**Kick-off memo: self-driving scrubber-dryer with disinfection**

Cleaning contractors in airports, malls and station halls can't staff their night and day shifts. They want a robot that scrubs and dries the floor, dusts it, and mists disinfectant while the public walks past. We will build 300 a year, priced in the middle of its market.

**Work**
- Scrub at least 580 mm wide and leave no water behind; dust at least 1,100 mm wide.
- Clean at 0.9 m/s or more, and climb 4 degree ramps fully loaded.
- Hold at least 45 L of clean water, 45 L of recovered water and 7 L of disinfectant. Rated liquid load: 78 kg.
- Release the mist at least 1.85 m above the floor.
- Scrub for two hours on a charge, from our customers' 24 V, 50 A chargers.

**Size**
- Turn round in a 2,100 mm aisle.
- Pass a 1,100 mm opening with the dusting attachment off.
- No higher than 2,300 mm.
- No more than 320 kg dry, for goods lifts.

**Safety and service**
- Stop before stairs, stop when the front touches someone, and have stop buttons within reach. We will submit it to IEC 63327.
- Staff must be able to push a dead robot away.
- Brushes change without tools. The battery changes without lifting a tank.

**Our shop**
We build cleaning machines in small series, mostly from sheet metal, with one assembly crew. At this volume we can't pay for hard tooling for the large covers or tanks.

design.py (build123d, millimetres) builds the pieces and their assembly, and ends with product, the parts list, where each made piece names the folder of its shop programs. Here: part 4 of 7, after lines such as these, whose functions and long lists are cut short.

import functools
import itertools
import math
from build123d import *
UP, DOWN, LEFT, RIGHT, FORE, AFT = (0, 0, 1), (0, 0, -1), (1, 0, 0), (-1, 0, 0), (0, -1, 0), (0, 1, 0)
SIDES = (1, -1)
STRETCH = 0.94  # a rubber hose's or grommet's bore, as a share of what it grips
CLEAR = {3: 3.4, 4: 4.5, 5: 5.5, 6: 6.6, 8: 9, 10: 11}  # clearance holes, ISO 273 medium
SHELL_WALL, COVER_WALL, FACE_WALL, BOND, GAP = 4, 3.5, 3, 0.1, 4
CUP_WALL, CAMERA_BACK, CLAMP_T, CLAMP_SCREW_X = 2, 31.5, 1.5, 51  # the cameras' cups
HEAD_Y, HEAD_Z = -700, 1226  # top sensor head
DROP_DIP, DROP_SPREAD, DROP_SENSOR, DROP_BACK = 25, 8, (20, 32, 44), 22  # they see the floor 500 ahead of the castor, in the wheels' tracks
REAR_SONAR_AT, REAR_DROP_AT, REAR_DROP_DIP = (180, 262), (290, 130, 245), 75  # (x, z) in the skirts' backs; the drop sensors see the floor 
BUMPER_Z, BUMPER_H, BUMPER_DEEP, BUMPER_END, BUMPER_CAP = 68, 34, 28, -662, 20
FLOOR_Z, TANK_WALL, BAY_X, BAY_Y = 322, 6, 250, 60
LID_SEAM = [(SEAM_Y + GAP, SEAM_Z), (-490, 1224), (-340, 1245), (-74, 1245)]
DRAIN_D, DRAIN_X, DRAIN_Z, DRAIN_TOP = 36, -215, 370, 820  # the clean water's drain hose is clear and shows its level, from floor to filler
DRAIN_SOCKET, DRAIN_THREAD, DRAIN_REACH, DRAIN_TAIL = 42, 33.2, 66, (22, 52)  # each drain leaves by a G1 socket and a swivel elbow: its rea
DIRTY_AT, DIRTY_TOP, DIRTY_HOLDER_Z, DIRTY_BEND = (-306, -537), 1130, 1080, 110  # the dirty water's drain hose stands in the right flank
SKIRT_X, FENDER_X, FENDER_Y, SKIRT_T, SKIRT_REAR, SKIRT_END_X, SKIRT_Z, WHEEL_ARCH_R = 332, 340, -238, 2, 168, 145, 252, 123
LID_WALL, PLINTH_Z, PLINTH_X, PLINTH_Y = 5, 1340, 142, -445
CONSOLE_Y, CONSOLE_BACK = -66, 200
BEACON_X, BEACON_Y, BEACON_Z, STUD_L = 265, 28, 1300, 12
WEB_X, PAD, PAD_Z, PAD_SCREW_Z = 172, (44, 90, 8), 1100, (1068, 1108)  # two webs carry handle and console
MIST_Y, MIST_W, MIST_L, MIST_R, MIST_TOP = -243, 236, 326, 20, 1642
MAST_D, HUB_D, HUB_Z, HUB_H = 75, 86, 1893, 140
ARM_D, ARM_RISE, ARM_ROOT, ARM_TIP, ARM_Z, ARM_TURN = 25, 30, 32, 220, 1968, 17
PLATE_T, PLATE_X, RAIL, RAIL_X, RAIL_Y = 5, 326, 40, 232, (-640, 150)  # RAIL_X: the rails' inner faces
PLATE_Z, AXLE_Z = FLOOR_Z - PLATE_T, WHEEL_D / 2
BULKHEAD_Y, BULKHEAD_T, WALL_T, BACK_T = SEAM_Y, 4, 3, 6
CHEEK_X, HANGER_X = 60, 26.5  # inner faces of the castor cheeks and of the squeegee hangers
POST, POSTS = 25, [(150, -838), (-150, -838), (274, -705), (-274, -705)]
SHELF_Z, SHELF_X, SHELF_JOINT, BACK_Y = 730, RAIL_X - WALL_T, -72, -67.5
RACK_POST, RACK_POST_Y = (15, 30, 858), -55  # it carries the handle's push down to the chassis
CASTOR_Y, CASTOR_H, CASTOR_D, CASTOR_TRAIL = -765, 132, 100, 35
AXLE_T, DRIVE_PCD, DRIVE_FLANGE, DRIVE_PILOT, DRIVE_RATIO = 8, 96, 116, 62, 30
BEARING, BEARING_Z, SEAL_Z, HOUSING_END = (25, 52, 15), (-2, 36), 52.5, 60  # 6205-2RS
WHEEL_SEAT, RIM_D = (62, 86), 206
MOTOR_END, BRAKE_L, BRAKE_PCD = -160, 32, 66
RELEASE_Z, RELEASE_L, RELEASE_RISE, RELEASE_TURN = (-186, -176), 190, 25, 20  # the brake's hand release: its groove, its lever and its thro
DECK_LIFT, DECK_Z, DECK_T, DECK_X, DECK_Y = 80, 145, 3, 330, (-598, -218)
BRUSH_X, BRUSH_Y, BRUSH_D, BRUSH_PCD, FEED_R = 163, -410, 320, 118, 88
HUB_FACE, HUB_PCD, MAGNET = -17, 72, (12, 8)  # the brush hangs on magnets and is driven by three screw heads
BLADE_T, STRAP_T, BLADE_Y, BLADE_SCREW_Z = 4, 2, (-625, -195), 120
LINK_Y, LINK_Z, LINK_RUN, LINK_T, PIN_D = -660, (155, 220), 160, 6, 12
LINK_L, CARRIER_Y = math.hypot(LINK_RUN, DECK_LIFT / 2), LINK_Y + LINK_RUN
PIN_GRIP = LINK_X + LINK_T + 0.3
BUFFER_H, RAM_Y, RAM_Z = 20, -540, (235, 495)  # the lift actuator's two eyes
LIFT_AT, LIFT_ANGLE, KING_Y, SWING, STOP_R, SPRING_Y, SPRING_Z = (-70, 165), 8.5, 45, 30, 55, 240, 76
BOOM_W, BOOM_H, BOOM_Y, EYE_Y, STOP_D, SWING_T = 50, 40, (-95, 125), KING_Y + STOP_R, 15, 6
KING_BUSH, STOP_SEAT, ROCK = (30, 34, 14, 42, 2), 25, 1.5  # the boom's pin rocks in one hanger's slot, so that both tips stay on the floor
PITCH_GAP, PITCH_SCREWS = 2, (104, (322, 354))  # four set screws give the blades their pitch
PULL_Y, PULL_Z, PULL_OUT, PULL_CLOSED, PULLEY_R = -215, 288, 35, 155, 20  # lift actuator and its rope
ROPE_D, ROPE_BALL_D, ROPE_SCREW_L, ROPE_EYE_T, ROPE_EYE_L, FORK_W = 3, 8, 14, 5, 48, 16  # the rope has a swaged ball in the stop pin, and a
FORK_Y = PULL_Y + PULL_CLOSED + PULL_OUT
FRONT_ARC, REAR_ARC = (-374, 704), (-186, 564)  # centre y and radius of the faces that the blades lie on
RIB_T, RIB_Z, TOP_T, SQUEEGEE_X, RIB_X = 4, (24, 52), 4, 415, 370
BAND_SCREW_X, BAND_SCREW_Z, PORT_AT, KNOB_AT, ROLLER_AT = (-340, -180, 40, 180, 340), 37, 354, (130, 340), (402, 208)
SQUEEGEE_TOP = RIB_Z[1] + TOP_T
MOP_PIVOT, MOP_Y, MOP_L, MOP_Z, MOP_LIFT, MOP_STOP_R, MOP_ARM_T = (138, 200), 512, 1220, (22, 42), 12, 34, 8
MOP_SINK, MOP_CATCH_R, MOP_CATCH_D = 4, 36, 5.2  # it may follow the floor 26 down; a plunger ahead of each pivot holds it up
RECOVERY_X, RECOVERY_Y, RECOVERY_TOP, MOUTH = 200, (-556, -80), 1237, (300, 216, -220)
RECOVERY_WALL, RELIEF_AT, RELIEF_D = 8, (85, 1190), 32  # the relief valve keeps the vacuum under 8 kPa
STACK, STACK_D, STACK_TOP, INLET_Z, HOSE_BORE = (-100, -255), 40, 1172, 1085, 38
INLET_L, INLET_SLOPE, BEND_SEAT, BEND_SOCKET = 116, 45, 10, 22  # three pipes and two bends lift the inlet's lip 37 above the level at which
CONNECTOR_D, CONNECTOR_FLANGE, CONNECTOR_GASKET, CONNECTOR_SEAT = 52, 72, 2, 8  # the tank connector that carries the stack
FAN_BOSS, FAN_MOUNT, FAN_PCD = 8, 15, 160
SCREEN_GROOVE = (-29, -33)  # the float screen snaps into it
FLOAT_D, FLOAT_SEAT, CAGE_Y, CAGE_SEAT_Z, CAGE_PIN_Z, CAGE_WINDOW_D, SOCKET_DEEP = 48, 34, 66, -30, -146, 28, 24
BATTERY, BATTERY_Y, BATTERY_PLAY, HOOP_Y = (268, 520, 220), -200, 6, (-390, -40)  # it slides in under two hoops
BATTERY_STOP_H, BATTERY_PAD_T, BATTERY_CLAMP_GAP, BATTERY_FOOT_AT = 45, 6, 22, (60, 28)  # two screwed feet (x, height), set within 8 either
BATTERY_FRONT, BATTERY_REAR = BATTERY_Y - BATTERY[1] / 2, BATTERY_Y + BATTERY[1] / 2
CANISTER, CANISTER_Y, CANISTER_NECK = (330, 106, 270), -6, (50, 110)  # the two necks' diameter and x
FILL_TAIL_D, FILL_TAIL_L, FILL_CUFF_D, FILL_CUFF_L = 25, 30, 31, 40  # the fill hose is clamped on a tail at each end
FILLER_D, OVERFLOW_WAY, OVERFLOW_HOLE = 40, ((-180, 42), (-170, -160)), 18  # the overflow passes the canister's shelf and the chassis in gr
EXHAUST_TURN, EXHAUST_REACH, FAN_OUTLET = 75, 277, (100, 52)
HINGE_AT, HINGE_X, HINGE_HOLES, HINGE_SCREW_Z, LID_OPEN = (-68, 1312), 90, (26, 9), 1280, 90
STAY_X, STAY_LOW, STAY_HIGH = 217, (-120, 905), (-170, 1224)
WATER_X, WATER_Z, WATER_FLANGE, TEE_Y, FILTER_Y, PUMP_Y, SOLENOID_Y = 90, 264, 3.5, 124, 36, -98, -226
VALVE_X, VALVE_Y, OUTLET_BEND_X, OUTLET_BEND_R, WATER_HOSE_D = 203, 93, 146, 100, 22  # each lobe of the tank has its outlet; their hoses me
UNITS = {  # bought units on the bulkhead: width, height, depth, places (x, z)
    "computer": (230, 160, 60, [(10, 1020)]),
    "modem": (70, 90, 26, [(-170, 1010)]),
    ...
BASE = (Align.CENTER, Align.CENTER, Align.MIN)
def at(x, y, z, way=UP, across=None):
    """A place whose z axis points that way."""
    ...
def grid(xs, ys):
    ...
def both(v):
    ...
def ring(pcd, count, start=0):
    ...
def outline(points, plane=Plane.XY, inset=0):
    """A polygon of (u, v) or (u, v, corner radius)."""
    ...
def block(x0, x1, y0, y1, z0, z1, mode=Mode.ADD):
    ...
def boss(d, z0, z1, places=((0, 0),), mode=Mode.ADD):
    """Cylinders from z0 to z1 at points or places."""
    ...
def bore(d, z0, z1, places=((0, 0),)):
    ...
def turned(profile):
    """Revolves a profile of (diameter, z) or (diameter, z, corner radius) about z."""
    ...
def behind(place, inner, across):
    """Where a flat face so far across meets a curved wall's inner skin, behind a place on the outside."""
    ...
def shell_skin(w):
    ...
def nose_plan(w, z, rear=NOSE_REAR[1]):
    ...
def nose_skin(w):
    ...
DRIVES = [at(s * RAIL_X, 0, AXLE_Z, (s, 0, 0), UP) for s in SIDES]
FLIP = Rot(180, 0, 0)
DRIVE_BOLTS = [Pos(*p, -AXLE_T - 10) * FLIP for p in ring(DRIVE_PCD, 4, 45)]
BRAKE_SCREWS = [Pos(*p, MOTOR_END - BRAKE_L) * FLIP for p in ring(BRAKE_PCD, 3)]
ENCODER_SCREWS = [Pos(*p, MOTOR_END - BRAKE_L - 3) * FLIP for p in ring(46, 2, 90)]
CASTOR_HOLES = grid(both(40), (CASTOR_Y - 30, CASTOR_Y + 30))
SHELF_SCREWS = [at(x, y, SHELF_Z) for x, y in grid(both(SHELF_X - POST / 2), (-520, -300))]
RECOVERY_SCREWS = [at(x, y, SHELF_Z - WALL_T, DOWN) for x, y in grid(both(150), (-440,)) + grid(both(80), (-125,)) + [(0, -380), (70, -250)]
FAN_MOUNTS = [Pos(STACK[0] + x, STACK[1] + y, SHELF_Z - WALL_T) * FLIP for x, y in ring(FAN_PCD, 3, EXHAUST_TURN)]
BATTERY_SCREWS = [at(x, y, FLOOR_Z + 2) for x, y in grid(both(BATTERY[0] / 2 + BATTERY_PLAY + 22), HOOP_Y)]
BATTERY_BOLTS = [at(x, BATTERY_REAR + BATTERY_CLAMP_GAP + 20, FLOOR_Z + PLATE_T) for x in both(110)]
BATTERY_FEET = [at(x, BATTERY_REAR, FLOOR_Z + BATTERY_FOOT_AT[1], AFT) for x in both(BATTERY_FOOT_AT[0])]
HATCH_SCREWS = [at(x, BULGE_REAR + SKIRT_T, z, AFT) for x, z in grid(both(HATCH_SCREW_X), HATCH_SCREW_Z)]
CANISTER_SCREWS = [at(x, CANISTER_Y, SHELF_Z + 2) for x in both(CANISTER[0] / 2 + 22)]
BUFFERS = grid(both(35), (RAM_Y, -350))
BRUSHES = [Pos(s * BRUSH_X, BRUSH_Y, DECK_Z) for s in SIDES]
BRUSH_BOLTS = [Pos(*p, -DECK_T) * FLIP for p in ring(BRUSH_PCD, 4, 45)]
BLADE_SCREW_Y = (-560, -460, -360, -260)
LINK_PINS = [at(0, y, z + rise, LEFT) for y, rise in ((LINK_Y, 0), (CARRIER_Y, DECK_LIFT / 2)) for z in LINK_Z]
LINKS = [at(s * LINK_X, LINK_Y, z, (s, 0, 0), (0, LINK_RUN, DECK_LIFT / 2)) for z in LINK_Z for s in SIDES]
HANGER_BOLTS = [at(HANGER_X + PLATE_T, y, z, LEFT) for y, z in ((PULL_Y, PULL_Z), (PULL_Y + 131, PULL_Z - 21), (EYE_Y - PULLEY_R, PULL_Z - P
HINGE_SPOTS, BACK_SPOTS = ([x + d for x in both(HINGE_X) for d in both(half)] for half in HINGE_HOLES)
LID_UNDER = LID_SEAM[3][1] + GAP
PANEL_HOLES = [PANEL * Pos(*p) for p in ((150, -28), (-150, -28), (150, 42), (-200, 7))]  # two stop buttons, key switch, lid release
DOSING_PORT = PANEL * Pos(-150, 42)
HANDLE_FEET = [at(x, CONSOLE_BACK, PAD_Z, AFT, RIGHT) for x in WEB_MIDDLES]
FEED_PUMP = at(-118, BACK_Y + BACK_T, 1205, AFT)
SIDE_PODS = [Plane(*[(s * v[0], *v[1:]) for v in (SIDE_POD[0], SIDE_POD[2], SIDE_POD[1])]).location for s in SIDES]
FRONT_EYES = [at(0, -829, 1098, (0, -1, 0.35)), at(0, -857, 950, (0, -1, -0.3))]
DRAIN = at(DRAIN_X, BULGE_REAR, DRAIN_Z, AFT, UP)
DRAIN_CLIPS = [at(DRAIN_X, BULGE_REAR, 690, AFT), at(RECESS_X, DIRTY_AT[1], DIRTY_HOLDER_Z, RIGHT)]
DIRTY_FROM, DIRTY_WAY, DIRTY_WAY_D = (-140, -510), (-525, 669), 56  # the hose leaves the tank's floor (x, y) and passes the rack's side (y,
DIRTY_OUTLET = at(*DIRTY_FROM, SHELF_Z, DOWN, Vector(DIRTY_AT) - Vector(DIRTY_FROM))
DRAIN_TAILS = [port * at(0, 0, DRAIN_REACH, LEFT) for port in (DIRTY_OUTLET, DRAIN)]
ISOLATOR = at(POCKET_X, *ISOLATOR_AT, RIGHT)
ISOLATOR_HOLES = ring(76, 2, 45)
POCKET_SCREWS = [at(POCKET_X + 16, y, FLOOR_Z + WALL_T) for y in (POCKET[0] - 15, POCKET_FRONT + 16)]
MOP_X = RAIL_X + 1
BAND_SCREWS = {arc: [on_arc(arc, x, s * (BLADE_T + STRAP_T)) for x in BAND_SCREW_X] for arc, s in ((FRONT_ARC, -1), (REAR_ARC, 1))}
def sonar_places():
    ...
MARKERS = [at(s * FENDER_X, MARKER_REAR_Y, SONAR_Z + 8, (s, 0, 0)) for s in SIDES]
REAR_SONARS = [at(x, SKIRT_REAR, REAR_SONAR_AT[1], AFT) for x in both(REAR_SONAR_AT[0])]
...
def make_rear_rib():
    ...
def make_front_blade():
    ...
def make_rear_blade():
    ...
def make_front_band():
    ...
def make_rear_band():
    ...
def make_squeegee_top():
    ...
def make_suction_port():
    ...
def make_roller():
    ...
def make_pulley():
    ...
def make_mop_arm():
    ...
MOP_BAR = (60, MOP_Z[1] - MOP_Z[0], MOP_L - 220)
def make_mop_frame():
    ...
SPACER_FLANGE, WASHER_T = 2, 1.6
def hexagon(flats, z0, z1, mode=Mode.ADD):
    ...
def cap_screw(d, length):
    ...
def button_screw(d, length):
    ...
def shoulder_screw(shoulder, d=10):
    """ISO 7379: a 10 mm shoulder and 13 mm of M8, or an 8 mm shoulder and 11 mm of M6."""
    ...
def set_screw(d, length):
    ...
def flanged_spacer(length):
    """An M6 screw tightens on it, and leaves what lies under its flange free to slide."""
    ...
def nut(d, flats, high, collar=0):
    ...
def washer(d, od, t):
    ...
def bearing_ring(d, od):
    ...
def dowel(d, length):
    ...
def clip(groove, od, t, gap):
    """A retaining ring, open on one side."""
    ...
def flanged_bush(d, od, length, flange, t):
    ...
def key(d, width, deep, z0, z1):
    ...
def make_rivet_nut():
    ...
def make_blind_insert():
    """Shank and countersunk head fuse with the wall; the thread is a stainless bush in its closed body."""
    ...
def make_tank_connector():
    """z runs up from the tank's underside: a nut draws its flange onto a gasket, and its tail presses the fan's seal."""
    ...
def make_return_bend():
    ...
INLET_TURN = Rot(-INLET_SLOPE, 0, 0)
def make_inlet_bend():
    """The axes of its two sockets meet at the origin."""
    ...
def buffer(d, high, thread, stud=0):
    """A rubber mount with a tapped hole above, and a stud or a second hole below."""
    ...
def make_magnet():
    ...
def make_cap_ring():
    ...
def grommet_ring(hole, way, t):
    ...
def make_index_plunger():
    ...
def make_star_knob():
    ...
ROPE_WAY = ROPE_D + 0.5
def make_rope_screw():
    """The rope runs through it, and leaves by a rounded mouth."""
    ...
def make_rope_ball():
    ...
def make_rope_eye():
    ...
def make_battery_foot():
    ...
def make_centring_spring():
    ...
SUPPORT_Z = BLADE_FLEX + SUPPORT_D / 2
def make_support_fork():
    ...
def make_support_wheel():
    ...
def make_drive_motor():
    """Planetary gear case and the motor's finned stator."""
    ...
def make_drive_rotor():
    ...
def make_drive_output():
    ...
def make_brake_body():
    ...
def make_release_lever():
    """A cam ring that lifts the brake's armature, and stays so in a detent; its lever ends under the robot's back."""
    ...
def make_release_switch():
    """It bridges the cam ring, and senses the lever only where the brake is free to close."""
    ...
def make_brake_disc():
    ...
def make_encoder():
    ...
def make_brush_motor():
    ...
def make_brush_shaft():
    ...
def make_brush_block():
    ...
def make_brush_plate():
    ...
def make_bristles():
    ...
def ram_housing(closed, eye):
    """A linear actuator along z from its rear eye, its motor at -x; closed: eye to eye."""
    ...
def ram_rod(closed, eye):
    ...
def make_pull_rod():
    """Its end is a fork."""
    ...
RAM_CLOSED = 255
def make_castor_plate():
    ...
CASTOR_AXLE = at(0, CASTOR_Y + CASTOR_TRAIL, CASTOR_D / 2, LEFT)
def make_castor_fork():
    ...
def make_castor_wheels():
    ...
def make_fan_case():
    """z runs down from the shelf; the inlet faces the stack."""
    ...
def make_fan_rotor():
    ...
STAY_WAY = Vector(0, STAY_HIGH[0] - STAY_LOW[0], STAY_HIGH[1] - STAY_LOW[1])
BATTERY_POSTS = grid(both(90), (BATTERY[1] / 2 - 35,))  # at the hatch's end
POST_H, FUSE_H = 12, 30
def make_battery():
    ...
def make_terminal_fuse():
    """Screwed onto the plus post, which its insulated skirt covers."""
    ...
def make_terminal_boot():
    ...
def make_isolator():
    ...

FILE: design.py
def make_aerial():
    with BuildPart() as aerial:
        turned([(0, -STUD_L), (6, -STUD_L), (6, 0), (18, 0), (18, 4), (14, 4), (14, 42), (16, 42), (16, 50), (9, 54), (7, 100, 3), (0, 100)])
    return aerial.part


def make_screen():
    with BuildPart() as screen:
        plate(window(-104, 104, -68, 68, 8), Plane.XY, 14)
        extrude(outline(window(-92, 92, -56, 56, 2), Plane.XY.offset(13)), 1, mode=Mode.SUBTRACT)
        bore(4, 0, 8, grid(both(75), both(37.5)))
    return screen.part


def panel_device(head):
    """For a 22 mm hole: its head above, its threaded barrel below."""
    with BuildPart() as device:
        turned([(0, -42), (20, -42), (20, -20), (22, -20), (22, 0), *head])
    return device.part


def make_stop_button():
    return panel_device([(30, 0), (30, 12), (24, 12), (24, 18), (40, 20), (40, 30, 5), (0, 31)])


def make_key_switch():
    return panel_device([(30, 0), (30, 10), (20, 14), (0, 14)])


def make_lid_release():
    return panel_device([(30, 0), (30, 6), (18, 6), (18, 14, 2), (0, 14)])


def make_dosing_filler():
    with BuildPart() as filler:
        turned([(FILL_TAIL_D - 5, -20 - FILL_TAIL_L), (FILL_TAIL_D, -20 - FILL_TAIL_L), (FILL_TAIL_D, -20), (FILLER_D, -20), (FILLER_D, 0), (52, 0), (52, 16, 3), (0, 16), (0, 12),
            (34, 12), (34, -8), (FILL_TAIL_D - 5, -16)])
    return filler.part


def wall_fitting(way):
    """For a 16 mm hole: a gland or a hose tail."""
    with BuildPart() as fitting:
        hexagon(19, 0, 5)
        boss(16, -9, 0)
        boss(14, 5, 22)
        bore(way, -9, 22)
    return fitting.part


def level_switch(d, barrel):
    with BuildPart() as switch:
        turned([(0, -62), (14, -62, 3), (14, -28), (8, -28), (8, -barrel), (d, -barrel), (d, 0), (d + 6, 0), (d + 6, 8), (0, 8)])
    return switch.part


def spigot(hole, d, length):
    """Polyethylene, spin-welded into a tank's wall."""
    with BuildPart() as fitting:
        turned([(d - 6, -TANK_WALL), (hole, -TANK_WALL), (hole, 0), (hole + 10, 0), (hole + 10, 4), (d, 4), (d, length), (d - 6, length)])
    return fitting.part


def make_drain_socket():
    """Polyethylene, spin-welded into a tank's wall; its thread is G1."""
    with BuildPart() as socket:
        turned([(DRAIN_THREAD, -TANK_WALL), (DRAIN_SOCKET, -TANK_WALL), (DRAIN_SOCKET, 0), (DRAIN_SOCKET + 10, 0), (DRAIN_SOCKET + 10, 4), (DRAIN_SOCKET, 4), (DRAIN_SOCKET, 10),
            (DRAIN_THREAD, 10)])
    return socket.part


def make_drain_spigot():
    """An elbow that swivels in its G1 nipple; its hose tail points along x."""
    tail = [at(0, 0, DRAIN_REACH, LEFT)]
    with BuildPart() as elbow:  # drawn as one piece
        turned([(0, -4), (DRAIN_THREAD, -4), (DRAIN_THREAD, 10), (36, 10), (36, DRAIN_REACH + 20, 3), (0, DRAIN_REACH + 20)])
        hexagon(41, 10, 22)
        boss(32, 0, DRAIN_TAIL[1], tail)
        bore(26, -4, DRAIN_REACH + 15)
        bore(25, 0, DRAIN_TAIL[1], tail)
    return elbow.part


OUTLET_IN = 10


def make_outlet_socket():
    """Spin-welded on the bench; it is flat enough to slide in over the chassis' cross tube."""
    with BuildPart() as socket:
        turned([(21, -OUTLET_IN), (28, -OUTLET_IN), (28, 0), (38, 0), (38, 4), (21, 4)])
    return socket.part


def make_filler_cap():
    with BuildPart() as cap:
        turned([(38, 6), (48, 6), (48, 26, 3), (0, 26), (0, 22), (38, 22)])
        bore(5, 6, 26, ring(51, 12))
    return cap.part


def make_outlet_valve():
    drop = FLOOR_Z - WATER_Z
    with BuildPart() as valve:
        boss(21, 2 - OUTLET_IN, 4)
        hexagon(24, 4, 14)
        boss(28, 14, drop + 14)
        boss(16, 0, 30, [at(0, 0, drop, LEFT)])
        block(-5, 40, -6, 6, drop + 14, drop + 19)  # lever
        bore(12, -OUTLET_IN, drop + 6)
        bore(12, 0, 30, [at(0, 0, drop, LEFT)])
    return valve.part


TAIL = (15, 30)  # hoses lie on the tails of tee and valves, from and to


def make_outlet_tee():
    ways = [at(0, 0, 0, way) for way in (LEFT, RIGHT, FORE)]
    with BuildPart() as tee:
        Box(20, 20, 20)
        boss(16, 0, TAIL[1], ways)
        bore(12, -7, TAIL[1], ways[2:])
        bore(11, 0, TAIL[1], ways[:2])
    return tee.part


def water_unit(d, length, bowl=0):
    """Hangs under the chassis by its flange, with a hose tail at each end."""
    line = at(0, 0, WATER_Z, AFT)
    with BuildPart() as body:
        plate(window(-50, 50, -14, 14, 5), Plane.XY.offset(PLATE_Z), -WATER_FLANGE)
        block(-16, 16, -14, 14, WATER_Z, PLATE_Z)
        boss(d, -length / 2, length / 2, [line])
        boss(16, -length / 2 - 16, length / 2 + 16, [line])
        if bowl:
            boss(44, WATER_Z - bowl, WATER_Z)
        bore(12, -length, length, [line])
        bore(CLEAR[4], 0, PLATE_Z, grid(both(42), (0,)))
    return body.part


TWIN_Y, TWIN_Z = -42, both(4.5)


def make_solenoid_valve():
    """Its outlet has two push-in ports, one for each brush."""
    with BuildPart() as valve:
        add(water_unit(32, 44, 50))
        boss(24, -TWIN_Y - 12, -TWIN_Y, [at(0, 0, WATER_Z, FORE)])
        bore(6, -TWIN_Y - 12, -TWIN_Y, [at(0, 0, WATER_Z + z, FORE) for z in TWIN_Z])
    return valve.part


def make_deck_nozzle():
    with BuildPart() as nozzle:
        hexagon(14, 0, 5)
        boss(10, -8, 22)
        bore(6, -8, 22)
    return nozzle.part


def hose(d, wall, r, *points):
    with BuildPart() as run:
        with BuildLine():
            FilletPolyline(*points, radius=r)
        with BuildSketch(Plane(points[0], z_dir=Vector(points[1]) - Vector(points[0]))):
            Circle(d / 2)
            Circle(d / 2 - wall, mode=Mode.SUBTRACT)
        sweep()
    return run.part


DRAIN_HOSE_T, WATER_HOSE_T = DRAIN_D / 2 - STRETCH * 16, WATER_HOSE_D / 2 - STRETCH * 8
VALVE_TAILS = [outlet * at(0, 0, FLOOR_Z - WATER_Z, LEFT, FORE) for outlet in OUTLETS]
TEE_TAILS = [at(WATER_X, TEE_Y, WATER_Z, way, DOWN) for way in (LEFT, RIGHT)]


def outlet_hose(k):
    start, end = ((tails[k] * Pos(0, 0, TAIL[0])).position for tails in (VALVE_TAILS, TEE_TAILS))
    return hose(WATER_HOSE_D, WATER_HOSE_T, OUTLET_BEND_R, start, (SIDES[k] * OUTLET_BEND_X, TEE_Y, WATER_Z), end)


def make_clean_drain_hose():
    """It stands straight up the back, closed by a vented plug, so that the water in it is as high as in the tank; to drain, its elbow is turned down."""
    length = DRAIN_TOP - DRAIN_Z - DRAIN_TAIL[0]
    with BuildPart() as drain:
        add(tube(DRAIN_D, DRAIN_HOSE_T, length))
        boss(DRAIN_D + 8, length - 10, length + 15)
        bore(2, length - 10, length + 15)
    return drain.part


def make_dirty_drain_hose():
    """One wide bend takes it from its elbow up the flank."""
    start = (DRAIN_TAILS[0] * Pos(0, 0, DRAIN_TAIL[0])).position
    return hose(DRAIN_D, DRAIN_HOSE_T, DIRTY_BEND, start, (*DIRTY_AT, start.Z), (*DIRTY_AT, DIRTY_TOP))


def make_drain_plug():
    with BuildPart() as plug:
        turned([(0, -20), (30, -20), (32, -17), (32, 0), (42, 0), (42, 14, 3), (0, 14)])
    return plug.part


def hose_clip(reach):
    with BuildPart() as holder:
        block(-6, 40, -10, 10, 0, 3)
        block(-6, 6, -10, 10, 0, reach)
        boss(DRAIN_D + 7, -10, 10, [at(0, 0, reach, AFT)])
        bore(DRAIN_D, -10, 10, [at(0, 0, reach, AFT)])
        block(3 - DRAIN_D / 2, DRAIN_D / 2 - 3, -10, 10, reach, reach + DRAIN_D, Mode.SUBTRACT)
        bore(CLEAR[6], 0, 3, [(30, 0)])
    return holder.part


def make_mouth_seal():
    """Grips the rim of the tank's mouth; its 16 mm bead is drawn 4 into the lid."""
    under = RECOVERY_TOP - RECOVERY_WALL
    with BuildPart() as seal:
        extrude(mouth(12, under - 3), LID_UNDER + 4 - under + 3)
        extrude(mouth(-4, under - 3), 30, mode=Mode.SUBTRACT)
        with BuildSketch(Plane.XY.offset(under)):
            add(mouth(20, 0))
            add(mouth(0, 0), mode=Mode.SUBTRACT)
        extrude(amount=RECOVERY_WALL, mode=Mode.SUBTRACT)
    return seal.part


def pipe_grommet(d, wall):
    with BuildPart() as grommet:
        turned([(STRETCH * d, 3), (d + 18, 3), (d + 18, 0), (d + 10, 0), (d + 10, -wall), (d + 12, -wall), (d + 8, -wall - 5), (STRETCH * d, -wall - 5)])
    return grommet.part


def make_relief_valve():
    with BuildPart() as valve:  # its spring and disc are left out
        turned([(0, -44), (RELIEF_D - 2, -44), (RELIEF_D, -42), (RELIEF_D, 0), (44, 0), (44, 7, 2), (0, 7)])
        bore(8, 2, 7, ring(22, 6))
    return valve.part


def hose_clamp(d):
    """A 9 mm band to DIN 3017, with its worm housing on the +x side."""
    with BuildPart() as clamp:
        boss(d + 1.4, -4.5, 4.5)
        block(d / 2, d / 2 + 7, -8, 8, -4.5, 4.5)
        boss(7, 8, 13, [at(d / 2 + 4.2, 0, 0, AFT)])
        bore(d, -4.5, 4.5)
    return clamp.part


HOSE_D, CUFF_SEAT, ELBOW_END = HOSE_BORE + 6, 5, at(0, -55, 56, FORE)


def hose_socket():
    """The spiral hose screws into it, as far as its seat."""
    with BuildPart() as socket:
        turned([(STRETCH * HOSE_BORE, 0), (46, 0), (52, CUFF_SEAT), (52, 35), (HOSE_D, 35), (HOSE_D, CUFF_SEAT), (STRETCH * HOSE_BORE, CUFF_SEAT)])
    return socket.part


def make_hose_cuff():
    with BuildPart() as cuff:
        add(hose_socket())
        add(Pos(0, 0, -25) * washer(STRETCH * HOSE_BORE, 46, 25))
    return cuff.part


def make_inlet_elbow():
    end = ELBOW_END.position
    with BuildPart() as elbow:
        with BuildLine():
            FilletPolyline((0, 0, 0), (0, 0, end.Z), end, radius=30)
        with BuildSketch():
            Circle(23)
            Circle(STRETCH * HOSE_BORE / 2, mode=Mode.SUBTRACT)
        sweep()
        add(ELBOW_END * hose_socket())
    return elbow.part


BASKET_SCREW = at(0, HOSE_BORE / 2 + 12, 11, AFT)


def make_debris_basket():
    with BuildPart() as basket:
        turned([(HOSE_BORE + 0.2, 0), (56, 0), (56, 24), (70, 36), (70, 130), (0, 130), (0, 128), (67, 128), (67, 37), (HOSE_BORE + 0.2, 25)])
        with Locations((0, 0, 82)), PolarLocations(34, 16):
            Box(8, 6, 80, mode=Mode.SUBTRACT)
        bore(5, -14, 0, [BASKET_SCREW])
    return basket.part


def make_thumb_screw():
    with BuildPart() as screw:
        turned([(0, -12), (4, -12), (5, -11.5), (5, 0), (18, 0), (18, 6, 1), (0, 6)])
    return screw.part


def make_float_ball():
    with BuildPart() as ball:
        Sphere(FLOAT_D / 2)
    return ball.part


NECK_H = 20


def make_float_screen():
    """Snapped over the float cage, it keeps lint and foam from the fan."""
    end, (top, foot) = CAGE_PIN_Z - 12, SCREEN_GROOVE
    with BuildPart() as screen:  # the mesh in its windows is left out
        turned([(60.2, -26), (64, -26), (64, end - 2), (0, end - 2), (0, end), (60.2, end), (60.2, foot), (59.4, foot + 0.7), (59.4, top - 1.5), (60.2, top)])
        with PolarLocations(30, 4, 45):
            block(-12, 12, -17, 17, -40, end + 14, Mode.SUBTRACT)
    return screen.part


def make_canister():
    top, (d, x) = CANISTER[2], CANISTER_NECK
    with BuildPart() as can:
        Box(*CANISTER, align=BASE)
        fillet(can.edges(), 12)
        boss(d, top, top + NECK_H, grid(both(x), (0,)))
        with BuildPart(mode=Mode.SUBTRACT) as room:
            block(2 - CANISTER[0] / 2, CANISTER[0] / 2 - 2, 2 - CANISTER[1] / 2, CANISTER[1] / 2 - 2, 2, top - 2)
            fillet(room.edges(), 10)
        bore(30, top - 2, top + NECK_H, grid(both(x), (0,)))
    return can.part


def make_canister_lance():
    """A screw cap with a suction tube and two floats."""
    d, end = CANISTER_NECK[0], 6 - CANISTER[2] - NECK_H
    with BuildPart() as lance:
        turned([(d, -16), (d + 8, -16), (d + 8, 14, 3), (0, 14), (0, end), (10, end), (10, 0), (d, 0)])
        for z in (end + 10, -60):
            boss(26, z, z + 22)
    return lance.part


def make_canister_cap():
    """It closes the filling neck, and has a tail for the hose."""
    d, end = CANISTER_NECK[0], 4 + FILL_TAIL_L
    with BuildPart() as cap:
        turned([(d, -16), (d + 8, -16), (d + 8, 4, 3), (FILL_TAIL_D, 4), (FILL_TAIL_D, end), (FILL_TAIL_D - 5, end), (FILL_TAIL_D - 5, 0), (d, 0)])
    return cap.part


def make_feed_pump():
    with BuildPart() as pump:
        plate(window(-42, 42, -20, 20, 5), Plane.XY, 3)
        boss(52, 0, 24)
        boss(36, 24, 70)
        bore(CLEAR[4], 0, 3, grid(both(34), (0,)))
    return pump.part


ATOMISER_AT, ATOMISER_STUD = MIST_Y - 20, 62


def make_atomiser():
    with BuildPart() as fogger:
        plate(window(-ATOMISER_STUD - 8, ATOMISER_STUD + 8, -12, 12, 4), Plane.XY, 2)
        plate(window(-50, 50, -80, 80, 8), Plane.XY, 36)
        bore(22, 32, 36, grid(both(22), (-50, 0, 50)))
        bore(CLEAR[4], 0, 2, grid(both(ATOMISER_STUD), (0,)))
    return fogger.part


def make_weld_stud():
    with BuildPart() as stud:
        boss(4, 0, 10)
    return stud.part


def make_blower():
    with BuildPart() as fan:
        plate(window(-30, 30, -30, 30, 4), Plane.XY, -25)
        bore(56, -25, 0)
        boss(24, -25, -3)
        with Locations((0, 0, -14)), PolarLocations(20, 7):
            Box(18, 2, 16, rotation=(35, 0, 0))
        bore(4, -25, 0, grid(both(25), both(25)))
    return fan.part


def make_lid_pull():
    with BuildPart() as pull:
        plate(window(-48, 48, -11, 11, 4), Plane.XY, 3)
        extrude(outline([(2, 2), (11, 2), (11, 20, 3), (-4, 20), (-4, 16), (6, 16)], Plane.YZ), 28, both=True)
        bore(CLEAR[6], 0, 3, grid(both(38), (0,)))
    return pull.part


def make_bumper_edge():
    z0, z1 = BUMPER_Z - BUMPER_H / 2, BUMPER_Z + BUMPER_H / 2
    with BuildPart() as edge:
        extrude(nose_plan(-BUMPER_DEEP, z0, BUMPER_END), BUMPER_H)
        fillet([e for k in (0, -1) for e in edge.edges().group_by(Axis.Z)[k] if e.center().Y < BUMPER_END - 1], 14)
        extrude(nose_plan(4, z0, BUMPER_END + 5), z1 - z0, mode=Mode.SUBTRACT)
        extrude(nose_plan(-8, BUMPER_Z - 2.5, BUMPER_END + 5), PLATE_T, mode=Mode.SUBTRACT)
    return edge.part


def make_bumper_cap():
    """It closes the left end of the edge; turned over, the right."""
    x, end = nose_plan(0, 0, BUMPER_END).bounding_box().max.X, BUMPER_END + BUMPER_CAP
    with BuildPart() as cap:
        extrude(outline([(x - 4, BUMPER_END), (x + BUMPER_DEEP + 1, BUMPER_END), (x + BUMPER_DEEP + 2, end, 15), (x - 3, end)]), BUMPER_H / 2 + 1, both=True)
        fillet([e for k in (0, -1) for e in cap.edges().group_by(Axis.Z)[k] if e.center().Y > BUMPER_END + 1 and e.center().X > x], 13)
    return cap.part


def make_mop_fringe():
    """A yarn pad, with a ring of looped strands."""
    half = MOP_BAR[2] / 2
    strands = [(x, s * 28, s * (90 - x / 22 + 14 * math.sin(x))) for x in range(-int(half), int(half) + 1, 25) for s in SIDES]
    strands += [(s * (half + 40), 0, turn + 90 - 90 * s) for s in SIDES for turn in range(-75, 76, 25)]
    with BuildPart() as fringe:
        plate(window(-half - 50, half + 50, -52, 52, 40), Plane.XY, MOP_Z[0] - 2)
        with BuildSketch():
            for k, (x, y, turn) in enumerate(strands):
                with Locations(Pos(x, y) * Rot(0, 0, turn) * Pos(32 + 5 * (k % 3), 0)):
                    SlotOverall(58, 16)
        extrude(amount=13)
    return fringe.part


def make_mop_sleeve():
    half = MOP_BAR[2] / 2
    with BuildPart() as sleeve:
        plate(window(-half - 22, half + 22, -46, 46, 30), Plane.XY.offset(MOP_Z[0] - 2), MOP_BAR[1] + 10)
        fillet(sleeve.edges().group_by(Axis.Z)[-1], 12)
        block(-half, half, -MOP_BAR[0] / 2, MOP_BAR[0] / 2, *MOP_Z, Mode.SUBTRACT)
        block(-MOP_X - 14, MOP_X + 14, -28, 28, MOP_Z[1], 60, Mode.SUBTRACT)  # the slit that it is pulled on by
    return sleeve.part


# ---------------------------------------------------------------- where the rest stands


def pair(inner, t):
    """Places of a plate t thick, drawn from x = 0, with its inner face that far to each side."""
    return [Pos(inner, 0, 0), Pos(-inner - t, 0, 0)]


def within(frames, places):
    return [frame * place for frame in frames for place in places]


def lifted(places, z):
    return [place * Pos(0, 0, z) for place in places]


def nutted(bolts, grip):
    return [bolt * Pos(0, 0, -grip) * FLIP for bolt in bolts]


def clipped(pins, grip):
    return [pin * turn * Pos(0, 0, grip + 0.1) for pin in pins for turn in (Pos(), FLIP)]


LUG_X = 10.3
RAM_BOLTS = [at(17.5, RAM_Y, z, LEFT) for z in RAM_Z]
RAM_WASHERS = [at(s * (LUG_X + PLATE_T + 0.3), RAM_Y, z, (s, 0, 0)) for z in RAM_Z for s in SIDES]
RELEASES = [at(s * (RAIL_X + sum(RELEASE_Z) / 2), 0, AXLE_Z, LEFT) for s in SIDES]
BOOM_PIN = at(0, *LIFT_AT, LEFT)
FAN = Pos(*STACK, FAN_Z) * Rot(0, 0, EXHAUST_TURN) * FLIP
ELBOW = at(0, CONSOLE_BACK + 3, INLET_Z, AFT, RIGHT)
CUFFS = [Pos(0, PORT_AT, RIB_Z[1] + 55), FAN * at(0, *FAN_OUTLET, AFT)]
STAY = at(STAY_X, *STAY_LOW, STAY_WAY)
HINGE_SCREWS = [at(x, LID_SEAM[3][0] + 3, HINGE_SCREW_Z, AFT) for x in HINGE_SPOTS]
BACK_SCREWS = [at(x, BACK_Y - 3.2, HINGE_SCREW_Z, FORE) for x in BACK_SPOTS]
SHELF_INSERTS = lifted(SHELF_SCREWS, -WALL_T) + lifted(CANISTER_SCREWS, -STRAP_T)
EYES = FRONT_EYES + SIDE_PODS
CLAMP_SCREWS = [Pos(*p, -CAMERA_BACK - CLAMP_T) * FLIP for p in CUP_EARS]
HOOK_COLLAR = WALL_T + 0.5
POSTS_UP = [Pos(x, BATTERY_Y + y, FLOOR_Z + BATTERY[2] + rise) for (x, y), rise in zip(BATTERY_POSTS, (FUSE_H, 0))]  # plus, on its fuse, and minus
NECKS = [Pos(x, CANISTER_Y, SHELF_Z + CANISTER[2] + NECK_H) for x in both(CANISTER_NECK[1])]
FILL_CUFFS = [NECKS[0] * Pos(0, 0, 6), DOSING_PORT * Pos(0, 0, -22) * FLIP]
INLET_PIPES, INLET_BENDS = [at(0, CONSOLE_BACK + 28, INLET_Z, FORE)], []
for roll in (0, 180):  # up, and level again
    INLET_BENDS.append(INLET_PIPES[-1] * Pos(0, 0, INLET_L + BEND_SEAT) * Rot(0, 0, roll))
    INLET_PIPES.append(INLET_BENDS[-1] * INLET_TURN * Pos(0, 0, BEND_SEAT))
FORK, FORK_BOLT = at(0, FORK_Y, PULL_Z, AFT, UP), at(FORK_W / 2, FORK_Y, PULL_Z, LEFT)
ROPE_BALL = Pos(0, EYE_Y, EYE_Z - ROPE_SCREW_L - math.sqrt(ROPE_BALL_D ** 2 - ROPE_WAY ** 2) / 2)
RELEASE_SWITCHES = [place * Rot(0, 0, RELEASE_RISE) for place in RELEASES]
HOSE_GROMMET = at(-RAIL_X, *DIRTY_WAY, RIGHT)
ISOLATOR_SCREWS = [ISOLATOR * Pos(*p, 4) for p in ISOLATOR_HOLES]
PLUNGERS = [at(s * (MOP_X + MOP_ARM_T), MOP_PIVOT[0] - MOP_CATCH_R, MOP_PIVOT[1], (s, 0, 0)) for s in SIDES]
BLADES = [Plane.YZ.offset(x).location for x in (DECK_X, -DECK_X - BLADE_T)]
STRAPS = [Plane.YZ.offset(x).location for x in (DECK_X + BLADE_T, -DECK_X - BLADE_T - STRAP_T)]
BLADE_SCREWS = [at(s * (DECK_X + BLADE_T + STRAP_T), y, BLADE_SCREW_Z, (s, 0, 0)) for s in SIDES for y in BLADE_SCREW_Y]
WELD_NUT_H = 6.5  # DIN 929 M8
ROLLERS = [Pos(x, ROLLER_AT[1], SQUEEGEE_TOP + WELD_NUT_H) for x in both(ROLLER_AT[0])]
KNOBS = [Pos(x, KNOB_AT[1], SWING_TOP) for x in both(KNOB_AT[0])]
STEMS = [Pos(*p, SWING_TOP) for p in SUPPORTS]
PULLEY = HANGER_BOLTS[2] * Pos(0, 0, -HANGER_X - PLATE_T)
MOP_SCREWS = [at(s * (MOP_X + MOP_ARM_T + 1), *MOP_PIVOT, (s, 0, 0)) for s in SIDES]
MOP_STOPS = [at(s * RAIL_X, MOP_PIVOT[0] + MOP_STOP_R, MOP_PIVOT[1], (s, 0, 0)) for s in SIDES]
CAGE = Pos(STACK[0], STACK[1] + CAGE_Y, STACK_TOP)
FLOAT = CAGE * Pos(0, 0, CAGE_PIN_Z + 2 + FLOAT_D / 2)
FLOAT_RISE = STACK_TOP + CAGE_SEAT_Z - FLOAT.position.Z - math.sqrt(FLOAT_D ** 2 - FLOAT_SEAT ** 2) / 2
HEAD, BEACON, AERIAL = Pos(0, HEAD_Y, HEAD_Z), Pos(BEACON_X, BEACON_Y, BEACON_Z), Pos(*AERIAL_AT, BEACON_Z)
STUDS = [Pos(x, ATOMISER_AT, PLINTH_Z + 2) for x in both(ATOMISER_STUD)]
LAMP_SCREWS = [Pos(x, 0, -LAMP_DEEP - 1.6) * FLIP for x in both(LAMP_SCREW_X)]
PUMP_SCREWS = [FEED_PUMP * Pos(x, 0, 3) for x in both(34)]
GROMMETS = [at(x, BULKHEAD_Y, z, FORE) for x, z in BULKHEAD_WAYS]
CASTOR_BOLTS = [at(*p, CASTOR_H - 4, DOWN) for p in CASTOR_HOLES]
NOZZLES = [brush * Pos(0, FEED_R) for brush in BRUSHES]
HUB = Pos(0, MIST_Y, HUB_Z) * Rot(0, 0, ARM_TURN)
ARMS = within([HUB], ARM_SEATS)
WATER_HOSES = [at(WATER_X, y, WATER_Z, AFT) for y in (FILTER_Y - 74, PUMP_Y - 106, FILTER_Y + 28)]
WATER_CLAMPS = within(WATER_HOSES, [Pos(0, 0, z) * Rot(0, 0, 90) for z in (8, 38)]) + lifted(TEE_TAILS + VALVE_TAILS, sum(TAIL) / 2)
BASKET = at(0, RECOVERY_Y[1] - 18, SPOUT_Z, FORE, DOWN)
CLIP_SCREWS = [p * Pos(30, 0, 3) for p in DRAIN_CLIPS]


def unit_places(name):
    return [at(x, BULKHEAD_Y, z, FORE) for x, z in UNITS[name][3]]


def many(places, piece):
    return [place * piece for place in places]


if __name__ == "__main__":
    pull_screws = [pull_place() * Pos(x, 0, 3) for x in both(38)]

    drop_eyes = within(drop_frames(), [DROP_EYE]) + REAR_EYES
    drop_screws = [eye * hole * Rot(0, 90 - 90 * s, 0) * Pos(0, 0, DROP_SENSOR[0] / 2) for s, eye in zip(2 * SIDES, drop_eyes) for hole in DROP_HOLES]
    sensor_nuts = [behind(head, nose_skin(COVER_WALL), 24) * FLIP for head in sonar_heads(sonar_places()[:6])]
    sensor_nuts += nutted(sonar_heads(sonar_places()[6:]) + MARKERS + sonar_heads(REAR_SONARS), SKIRT_T)
    port_nuts = [behind(port_place(), shell_skin(SHELL_WALL), 52) * FLIP, *nutted([DOSING_PORT], COVER_WALL)]
    panel_nuts = nutted(PANEL_HOLES, COVER_WALL) + [behind(place, shell_skin(SHELL_WALL), 32) * FLIP for place in shell_stop_places()]
    assembly = Compound(children=[
        make_chassis_plate(),  # Chassis plate-1
        *many([at(x, RAIL_Y[0], PLATE_Z - RAIL / 2, AFT) for x in both(RAIL_X + RAIL / 2)], make_rail()),  # Rail
        *many([at(-RAIL_X, y, PLATE_Z - RAIL / 2, LEFT) for y in (RAIL_Y[0] + RAIL / 2, RAIL_Y[1] - RAIL / 2)], make_cross_tube()),  # Cross tube
        *many(pair(RAIL_X - AXLE_T, AXLE_T), make_axle_plate()),  # Axle plate
        *many(pair(CHEEK_X, PLATE_T), make_castor_cheek()),  # Castor cheek
        make_castor_seat(),  # Castor seat-1
        Pos(HANGER_X, 0) * make_hanger(True),  # Slotted hanger-1
        Pos(-HANGER_X - PLATE_T, 0) * make_hanger(),  # Hanger-1
        make_pulley_guard(),  # Pulley guard-1
        *many([Pos(*p, BUMPER_Z + 2.5) for p in POSTS], make_bumper_post()),  # Bumper post
        make_bumper_plate(),  # Bumper plate-1
        make_bulkhead(),  # Bulkhead-1
        ROOF * make_drip_roof(),  # Drip roof-1
        *many(nose_stay_places(), make_nose_stay()),  # Nose stay
        *many([frame * side for frame, side in zip(drop_frames(), pair(DROP_SENSOR[0] / 2, PLATE_T)[::-1])], make_drop_bracket()),  # Drop sensor bracket
        *many(pair(REAR_DROP_AT[0] - DROP_SENSOR[0] / 2 - PLATE_T, PLATE_T), make_rear_drop_bracket()),  # Rear drop bracket
        *many(pair(LUG_X, PLATE_T), make_upper_lug()),  # Upper lug
        *many(pair(SHELF_X, WALL_T), make_rack_side()),  # Rack side
        *many([at(x, SHELF_RAIL_Y[0], SHELF_Z - WALL_T - POST / 2, AFT, UP) for x in both(SHELF_X - POST / 2)], make_shelf_rail()),  # Shelf rail
        *many([Pos(x, RACK_POST_Y, FLOOR_Z) for x in both(RAIL_X + RACK_POST[0] / 2)], make_rack_post()),  # Rack post
        Pos(RAIL_X, 0) * make_rack_doubler(),  # Rack doubler-1
        make_back_plate(),  # Back plate-1
        *many(pair(WEB_X, PLATE_T), make_console_stay()),  # Console stay
        *many(lifted(HANDLE_FEET, -COVER_WALL - PAD[2]), make_console_pad()),  # Console pad
        make_canister_shelf(),  # Canister shelf-1
        Pos(0, BATTERY_FRONT - BATTERY_PAD_T, FLOOR_Z) * make_battery_stop(),  # Battery stop-1

        *many(DRIVES, make_drive_motor()),  # Drive motor
        *many(DRIVES, make_drive_rotor()),  # Drive rotor
        *many(DRIVES, make_drive_output()),  # Drive output
        *many(DRIVES, make_brake_body()),  # Brake body
        *many(DRIVES, make_brake_disc()),  # Brake disc
        *many(RELEASES, make_release_lever()),  # Brake release
        *many(RELEASE_SWITCHES, make_release_switch()),  # Release switch
        *many(within(DRIVES, BRAKE_SCREWS), cap_screw(4, 40)),  # Brake screw
        *many(DRIVES, make_encoder()),  # Encoder
        *many(lifted(DRIVES, MOTOR_END - BRAKE_L - 6.5), washer(2, 8, 2.5)),  # Encoder magnet
        *many(within(DRIVES, ENCODER_SCREWS), cap_screw(3, 8)),  # Encoder screw
        *many(DRIVES, make_bearing_housing()),  # Bearing housing
        *many(within(DRIVES, DRIVE_BOLTS), cap_screw(8, 30)),  # Drive bolt
        *many(within(DRIVES, [Pos(0, 0, z) for z in BEARING_Z]), bearing_ring(34.2, BEARING[1])),  # Bearing outer ring
        *many(within(DRIVES, [Pos(0, 0, z) for z in BEARING_Z]), bearing_ring(BEARING[0], 33.6)),  # Bearing inner ring
        *many(lifted(DRIVES, BEARING_Z[0] + BEARING[2]), make_bearing_spacer()),  # Bearing spacer
        *many(DRIVES, make_wheel_shaft()),  # Wheel shaft
        *many(lifted(DRIVES, -3.2), clip(23.9, 31, 1.2, 4)),  # Shaft circlip
        *many(lifted(DRIVES, SEAL_Z), washer(32, 52, 7)),  # Shaft seal
        *many(DRIVES, key(*MOTOR_KEY)),  # Motor key
        *many(DRIVES, key(*WHEEL_KEY)),  # Wheel key
        *many(DRIVES, make_wheel()),  # Wheel
        *many(DRIVES, make_tyre()),  # Tyre
        *many(lifted(DRIVES, WHEEL_SEAT[1]), washer(8.4, 32, 3)),  # Wheel washer
        *many(lifted(DRIVES, WHEEL_SEAT[1] + 3), button_screw(8, 20)),  # Wheel bolt
        *many(DRIVES, make_hub_cap()),  # Hub cap
        *many(lifted(DRIVES, CAP_RING_Z), make_cap_ring()),  # Cap ring
        make_castor_plate(),  # Castor plate-1
        make_castor_fork(),  # Castor fork-1
        CASTOR_AXLE * make_castor_wheels(),  # Castor wheels-1
        *many(CASTOR_BOLTS, cap_screw(8, 12)),  # Castor bolt

        make_deck(),  # Deck-1
        *many(BRUSHES, make_brush_motor()),  # Brush motor
        *many(BRUSHES, make_brush_shaft()),  # Brush shaft
        *many(within(BRUSHES, BRUSH_BOLTS), cap_screw(8, 16)),  # Brush motor bolt
        *many(BRUSHES, key(*BRUSH_KEY)),  # Brush key
        *many(BRUSHES, make_brush_hub()),  # Brush hub
        *many(within(BRUSHES, [Pos(*p, HUB_FACE) * FLIP for p in DRIVE_LUGS]), cap_screw(6, 8)),  # Drive screw
        *many(within(BRUSHES, [Pos(*p, HUB_FACE) for p in MAGNET_SPOTS]), make_magnet()),  # Hub magnet
        *many(lifted(BRUSHES, -36), washer(8.4, 24, 2)),  # Hub washer
        *many(nutted(BRUSHES, 36), cap_screw(8, 16)),  # Hub bolt
        *many(BRUSHES, make_brush_block()),  # Brush block
        *many(BRUSHES, make_bristles()),  # Bristles
        *many(BRUSHES, make_brush_plate()),  # Brush plate
        *many(NOZZLES, make_deck_nozzle()),  # Water nozzle
        *many(nutted(NOZZLES, DECK_T), nut(10, 16, 5)),  # Nozzle nut
        *many(BLADES, make_side_blade()),  # Side blade
        *many(STRAPS, make_blade_strap()),  # Blade strap
        *many(BLADE_SCREWS, button_screw(5, 16)),  # Blade screw
        *many(nutted(BLADE_SCREWS, STRAP_T + BLADE_T + DECK_T), nut(5, 8, 4.7, 1.5)),  # Blade nut
        *many([Pos(*p, DECK_Z) for p in BUFFERS], buffer(25, BUFFER_H, 6)),  # Deck buffer
        *many([at(*p, DECK_Z - DECK_T, DOWN) for p in BUFFERS], cap_screw(6, 8)),  # Deck screw
        make_carrier(),  # Deck carrier-1
        *many([Pos(*p, CARRIER_Z + PLATE_T) for p in BUFFERS], cap_screw(6, 10)),  # Buffer screw
        *many(pair(LUG_X, PLATE_T), make_lower_lug()),  # Lower lug
        *many(LINKS, make_link()),  # Deck link
        *many(within(LINKS, [Pos(), Pos(LINK_L, 0)]), flanged_bush(PIN_D, PIN_D + 2, LINK_T, 20, 1)),  # Link bush
        *many(LINK_PINS, make_link_pin()),  # Link pin
        *many(clipped(LINK_PINS, PIN_GRIP), clip(9, 18.5, 1.1, 7.6)),  # Link clip
        at(0, RAM_Y, RAM_Z[1], DOWN, FORE) * ram_housing(RAM_CLOSED, 8.2),  # Deck actuator-1
        at(0, RAM_Y, RAM_Z[0], DOWN, FORE) * ram_rod(RAM_CLOSED, 8.2),  # Deck actuator rod-1
        *many(RAM_BOLTS, shoulder_screw(35, 8)),  # Actuator bolt
        *many(RAM_WASHERS, washer(8.4, 16, WASHER_T)),  # Actuator washer
        *many(nutted(RAM_BOLTS, 35), nut(6, 10, 5.2, 1.8)),  # Actuator nut

        make_boom(),  # Squeegee boom-1
        *many([at(s * BOOM_W / 2, *LIFT_AT, (-s, 0, 0)) for s in SIDES], flanged_bush(PIN_D, PIN_D + 2, 11, 20, 1)),  # Boom bush
        BOOM_PIN * make_boom_pin(),  # Boom pin-1
        *many(clipped([BOOM_PIN], HANGER_X + PLATE_T + 0.3), clip(9, 18.5, 1.1, 7.6)),  # Boom clip
        *many([at(0, KING_Y, BOOM_Z[0]), at(0, KING_Y, BOOM_Z[1], DOWN)], flanged_bush(*KING_BUSH)),  # Kingpin bush
        Pos(0, KING_Y) * make_kingpin(),  # Kingpin-1
        Pos(0, KING_Y, BOOM_Z[1] + KING_PLAY) * washer(8.4, 40, 3),  # Kingpin washer-1
        Pos(0, KING_Y, BOOM_Z[1] + KING_PLAY + 3) * button_screw(8, 16),  # Kingpin screw-1
        Pos(0, EYE_Y) * make_stop_pin(),  # Swing stop pin-1
        Pos(0, EYE_Y, BOOM_Z[1]) * washer(10.5, 35, 2),  # Stop pin washer-1
        Pos(0, SPRING_Y, SWING_TOP + 16) * shoulder_screw(16),  # Spring screw-1
        at(0, SPRING_Y, SWING_Z, DOWN) * nut(8, 13, 6.8),  # Spring nut-1
        at(0, EYE_Y, SPRING_Z, AFT, UP) * make_centring_spring(),  # Centring spring-1
        Pos(0, EYE_Y, EYE_Z) * make_rope_screw(),  # Rope screw-1
        ROPE_BALL * make_rope_ball(),  # Rope ball-1
        make_swing_plate(),  # Swing plate-1
        *many([Pos(*p, SQUEEGEE_TOP + 16) for p in PITCH_SPOTS], set_screw(6, 16)),  # Pitch screw
        *many([Pos(*p, SWING_TOP) for p in PITCH_SPOTS], nut(6, 10, 5.2)),  # Pitch nut
        *many([Pos(*p) for p in SUPPORTS], make_support_fork()),  # Support fork
        *many([at(*p, SUPPORT_Z, LEFT) for p in SUPPORTS], make_support_wheel()),  # Support wheel
        *many(nutted(STEMS, SWING_T) + STEMS, nut(8, 13, 6.8)),  # Support nut
        at(0, PULL_Y, PULL_Z, AFT, UP) * ram_housing(PULL_CLOSED, 6.4),  # Squeegee actuator-1
        FORK * make_pull_rod(),  # Squeegee actuator rod-1
        FORK * make_rope_eye(),  # Rope eye-1
        FORK_BOLT * cap_screw(6, 25),  # Rope bolt-1
        *many(nutted([FORK_BOLT], FORK_W), nut(6, 10, 5.2, 1.8)),  # Rope nut
        *many([at(s * 10, PULL_Y, PULL_Z, (s, 0, 0)) for s in SIDES], washer(6.4, 12, 16)),  # Actuator spacer
        PULLEY * make_pulley(),  # Rope pulley-1
        *many(HANGER_BOLTS, cap_screw(6, 70)),  # Hanger bolt
        *many(nutted(HANGER_BOLTS, 2 * (HANGER_X + PLATE_T)), nut(6, 10, 5.2, 1.8)),  # Hanger nut
        make_squeegee_top(),  # Squeegee top-1
        *many(nutted(KNOBS, SWING_T + PITCH_GAP + TOP_T) + lifted(ROLLERS, -WELD_NUT_H), nut(8, 14, WELD_NUT_H)),  # Squeegee weld nut
        make_front_rib(),  # Front rib-1
        make_rear_rib(),  # Rear rib-1
        Pos(0, PORT_AT, RIB_Z[1]) * make_suction_port(),  # Suction port-1
        make_front_blade(),  # Front blade-1
        make_rear_blade(),  # Rear blade-1
        make_front_band(),  # Front band-1
        make_rear_band(),  # Rear band-1
        *many(BAND_SCREWS[FRONT_ARC] + BAND_SCREWS[REAR_ARC], button_screw(4, 10)),  # Band screw
        *many(lifted(ROLLERS, 1), make_roller()),  # End roller
        *many(lifted(ROLLERS, 20), shoulder_screw(20)),  # Roller screw
        *many(KNOBS, make_star_knob()),  # Squeegee knob
        *many(pair(MOP_X, MOP_ARM_T), make_mop_arm()),  # Mop arm
        Pos(0, MOP_Y, sum(MOP_Z) / 2) * make_mop_frame(),  # Mop frame-1
        Pos(0, MOP_Y) * make_mop_sleeve(),  # Mop sleeve-1
        Pos(0, MOP_Y) * make_mop_fringe(),  # Mop fringe-1
        *many(MOP_SCREWS, shoulder_screw(MOP_ARM_T + 2)),  # Mop pivot screw
        *many(MOP_STOPS, cap_screw(6, 8)),  # Mop stop screw
        *many(PLUNGERS, make_index_plunger()),  # Mop plunger

        Pos(0, BATTERY_Y, FLOOR_Z) * make_battery(),  # Battery-1
        *many([Pos(0, p.position.Y, FLOOR_Z) for p in BATTERY_SCREWS[:2]], make_battery_strap()),  # Battery strap
        *many(BATTERY_SCREWS, cap_screw(5, 8)),  # Battery screw
        Pos(0, BATTERY_FRONT, FLOOR_Z) * make_battery_pad(),  # Battery pad-1
        make_battery_clamp(),  # Battery clamp-1
        *many(BATTERY_BOLTS, cap_screw(8, 12)),  # Battery clamp bolt
        *many(BATTERY_FEET, make_battery_foot()),  # Battery foot
        *many(lifted(BATTERY_FEET, BATTERY_CLAMP_GAP + PLATE_T), nut(8, 13, 6.8)),  # Battery foot nut
        make_battery_hatch(),  # Battery hatch-1
        *many(HATCH_SCREWS, button_screw(6, 12)),  # Hatch screw
        POSTS_UP[0] * Pos(0, 0, -FUSE_H) * make_terminal_fuse(),  # Terminal fuse-1
        *many(POSTS_UP, make_terminal_boot()),  # Terminal boot
        make_isolator_panel(),  # Isolator panel-1
        *many(POCKET_SCREWS, cap_screw(5, 8)),  # Panel screw
        ISOLATOR * make_isolator(),  # Isolator-1
        *many(ISOLATOR_SCREWS, cap_screw(4, 8)),  # Isolator screw
        ISOLATOR_GROMMET * grommet_ring(16, 9, BULKHEAD_T),  # Isolator grommet-1
        make_shelf(),  # Shelf-1
        *many(SHELF_SCREWS, cap_screw(6, 12)),  # Shelf screw
        *many(SHELF_INSERTS, make_rivet_nut()),  # Shelf insert
        make_recovery_tank(),  # Recovery tank-1
        *many(RECOVERY_INSERTS, make_blind_insert()),  # Recovery insert
        *many(RECOVERY_INSERTS, flanged_spacer(WALL_T)),  # Recovery spacer
        *many(lifted(RECOVERY_SCREWS, SPACER_FLANGE), cap_screw(6, 12)),  # Recovery screw
        make_mouth_seal(),  # Mouth seal-1
        Pos(*STACK, SHELF_Z) * make_tank_connector(),  # Tank connector-1
        Pos(*STACK, SHELF_Z + RECOVERY_WALL) * washer(CONNECTOR_D, CONNECTOR_FLANGE, 1.2 * CONNECTOR_GASKET),  # Connector gasket-1
        STACK_PORT * nut(CONNECTOR_D, 65, 8),  # Connector nut-1
        RELIEF_PORT * pipe_grommet(RELIEF_D, RECOVERY_WALL),  # Relief grommet-1
        RELIEF_PORT * Pos(0, 0, 3) * make_relief_valve(),  # Relief valve-1
        make_spray_plate(),  # Spray plate-1
        *many(SPRAY_PORTS, washer(6.2, 16, 2)),  # Spray plate washer
        *many(lifted(SPRAY_PORTS, 2), button_screw(6, 20)),  # Spray plate screw
        *many(nutted(SPRAY_PORTS, RECOVERY_WALL + SPRAY_T), nut(6, 10, 5.2, 1.8)),  # Spray plate nut
        INLET_PORT * pipe_grommet(HOSE_BORE, RECOVERY_WALL),  # Inlet grommet-1
        Pos(*STACK, STACK_FOOT) * make_stack_pipe(),  # Stack pipe-1
        Pos(*STACK, STACK_TOP) * make_return_bend(),  # Return bend-1
        CAGE * make_float_cage(),  # Float cage-1
        CAGE * make_float_screen(),  # Float screen-1
        FLOAT * make_float_ball(),  # Float ball-1
        CAGE * CAGE_PIN * FLIP * Pos(0, 0, 1) * dowel(4, 58),  # Cage pin-1
        *many(INLET_PIPES, make_inlet_pipe()),  # Inlet pipe
        *many(INLET_BENDS, make_inlet_bend()),  # Inlet bend
        BASKET * make_debris_basket(),  # Debris basket-1
        BASKET * BASKET_SCREW * make_thumb_screw(),  # Basket screw-1
        ELBOW * make_inlet_elbow(),  # Inlet elbow-1
        *many(CUFFS, make_hose_cuff()),  # Hose cuff
        *many([DIRTY_OUTLET, DRAIN], make_drain_socket()),  # Drain socket
        *many([DIRTY_OUTLET, DRAIN], make_drain_spigot()),  # Drain spigot
        FAN * make_fan_case(),  # Suction fan-1
        FAN * make_fan_rotor(),  # Suction fan rotor-1
        FAN * Pos(0, 0, FAN_MOUNT - 9) * washer(STACK_D - 4, 70, 9),  # Fan seal-1
        *many(FAN_MOUNTS, washer(4, 15, FAN_BOSS)),  # Fan boss
        *many(lifted(FAN_MOUNTS, FAN_BOSS), buffer(15, FAN_MOUNT, 4, 10)),  # Fan buffer
        *many(lifted(FAN_MOUNTS, FAN_BOSS + FAN_MOUNT + 4), cap_screw(4, 8)),  # Fan screw
        Pos(0, CANISTER_Y, SHELF_Z) * make_canister(),  # Disinfectant canister-1
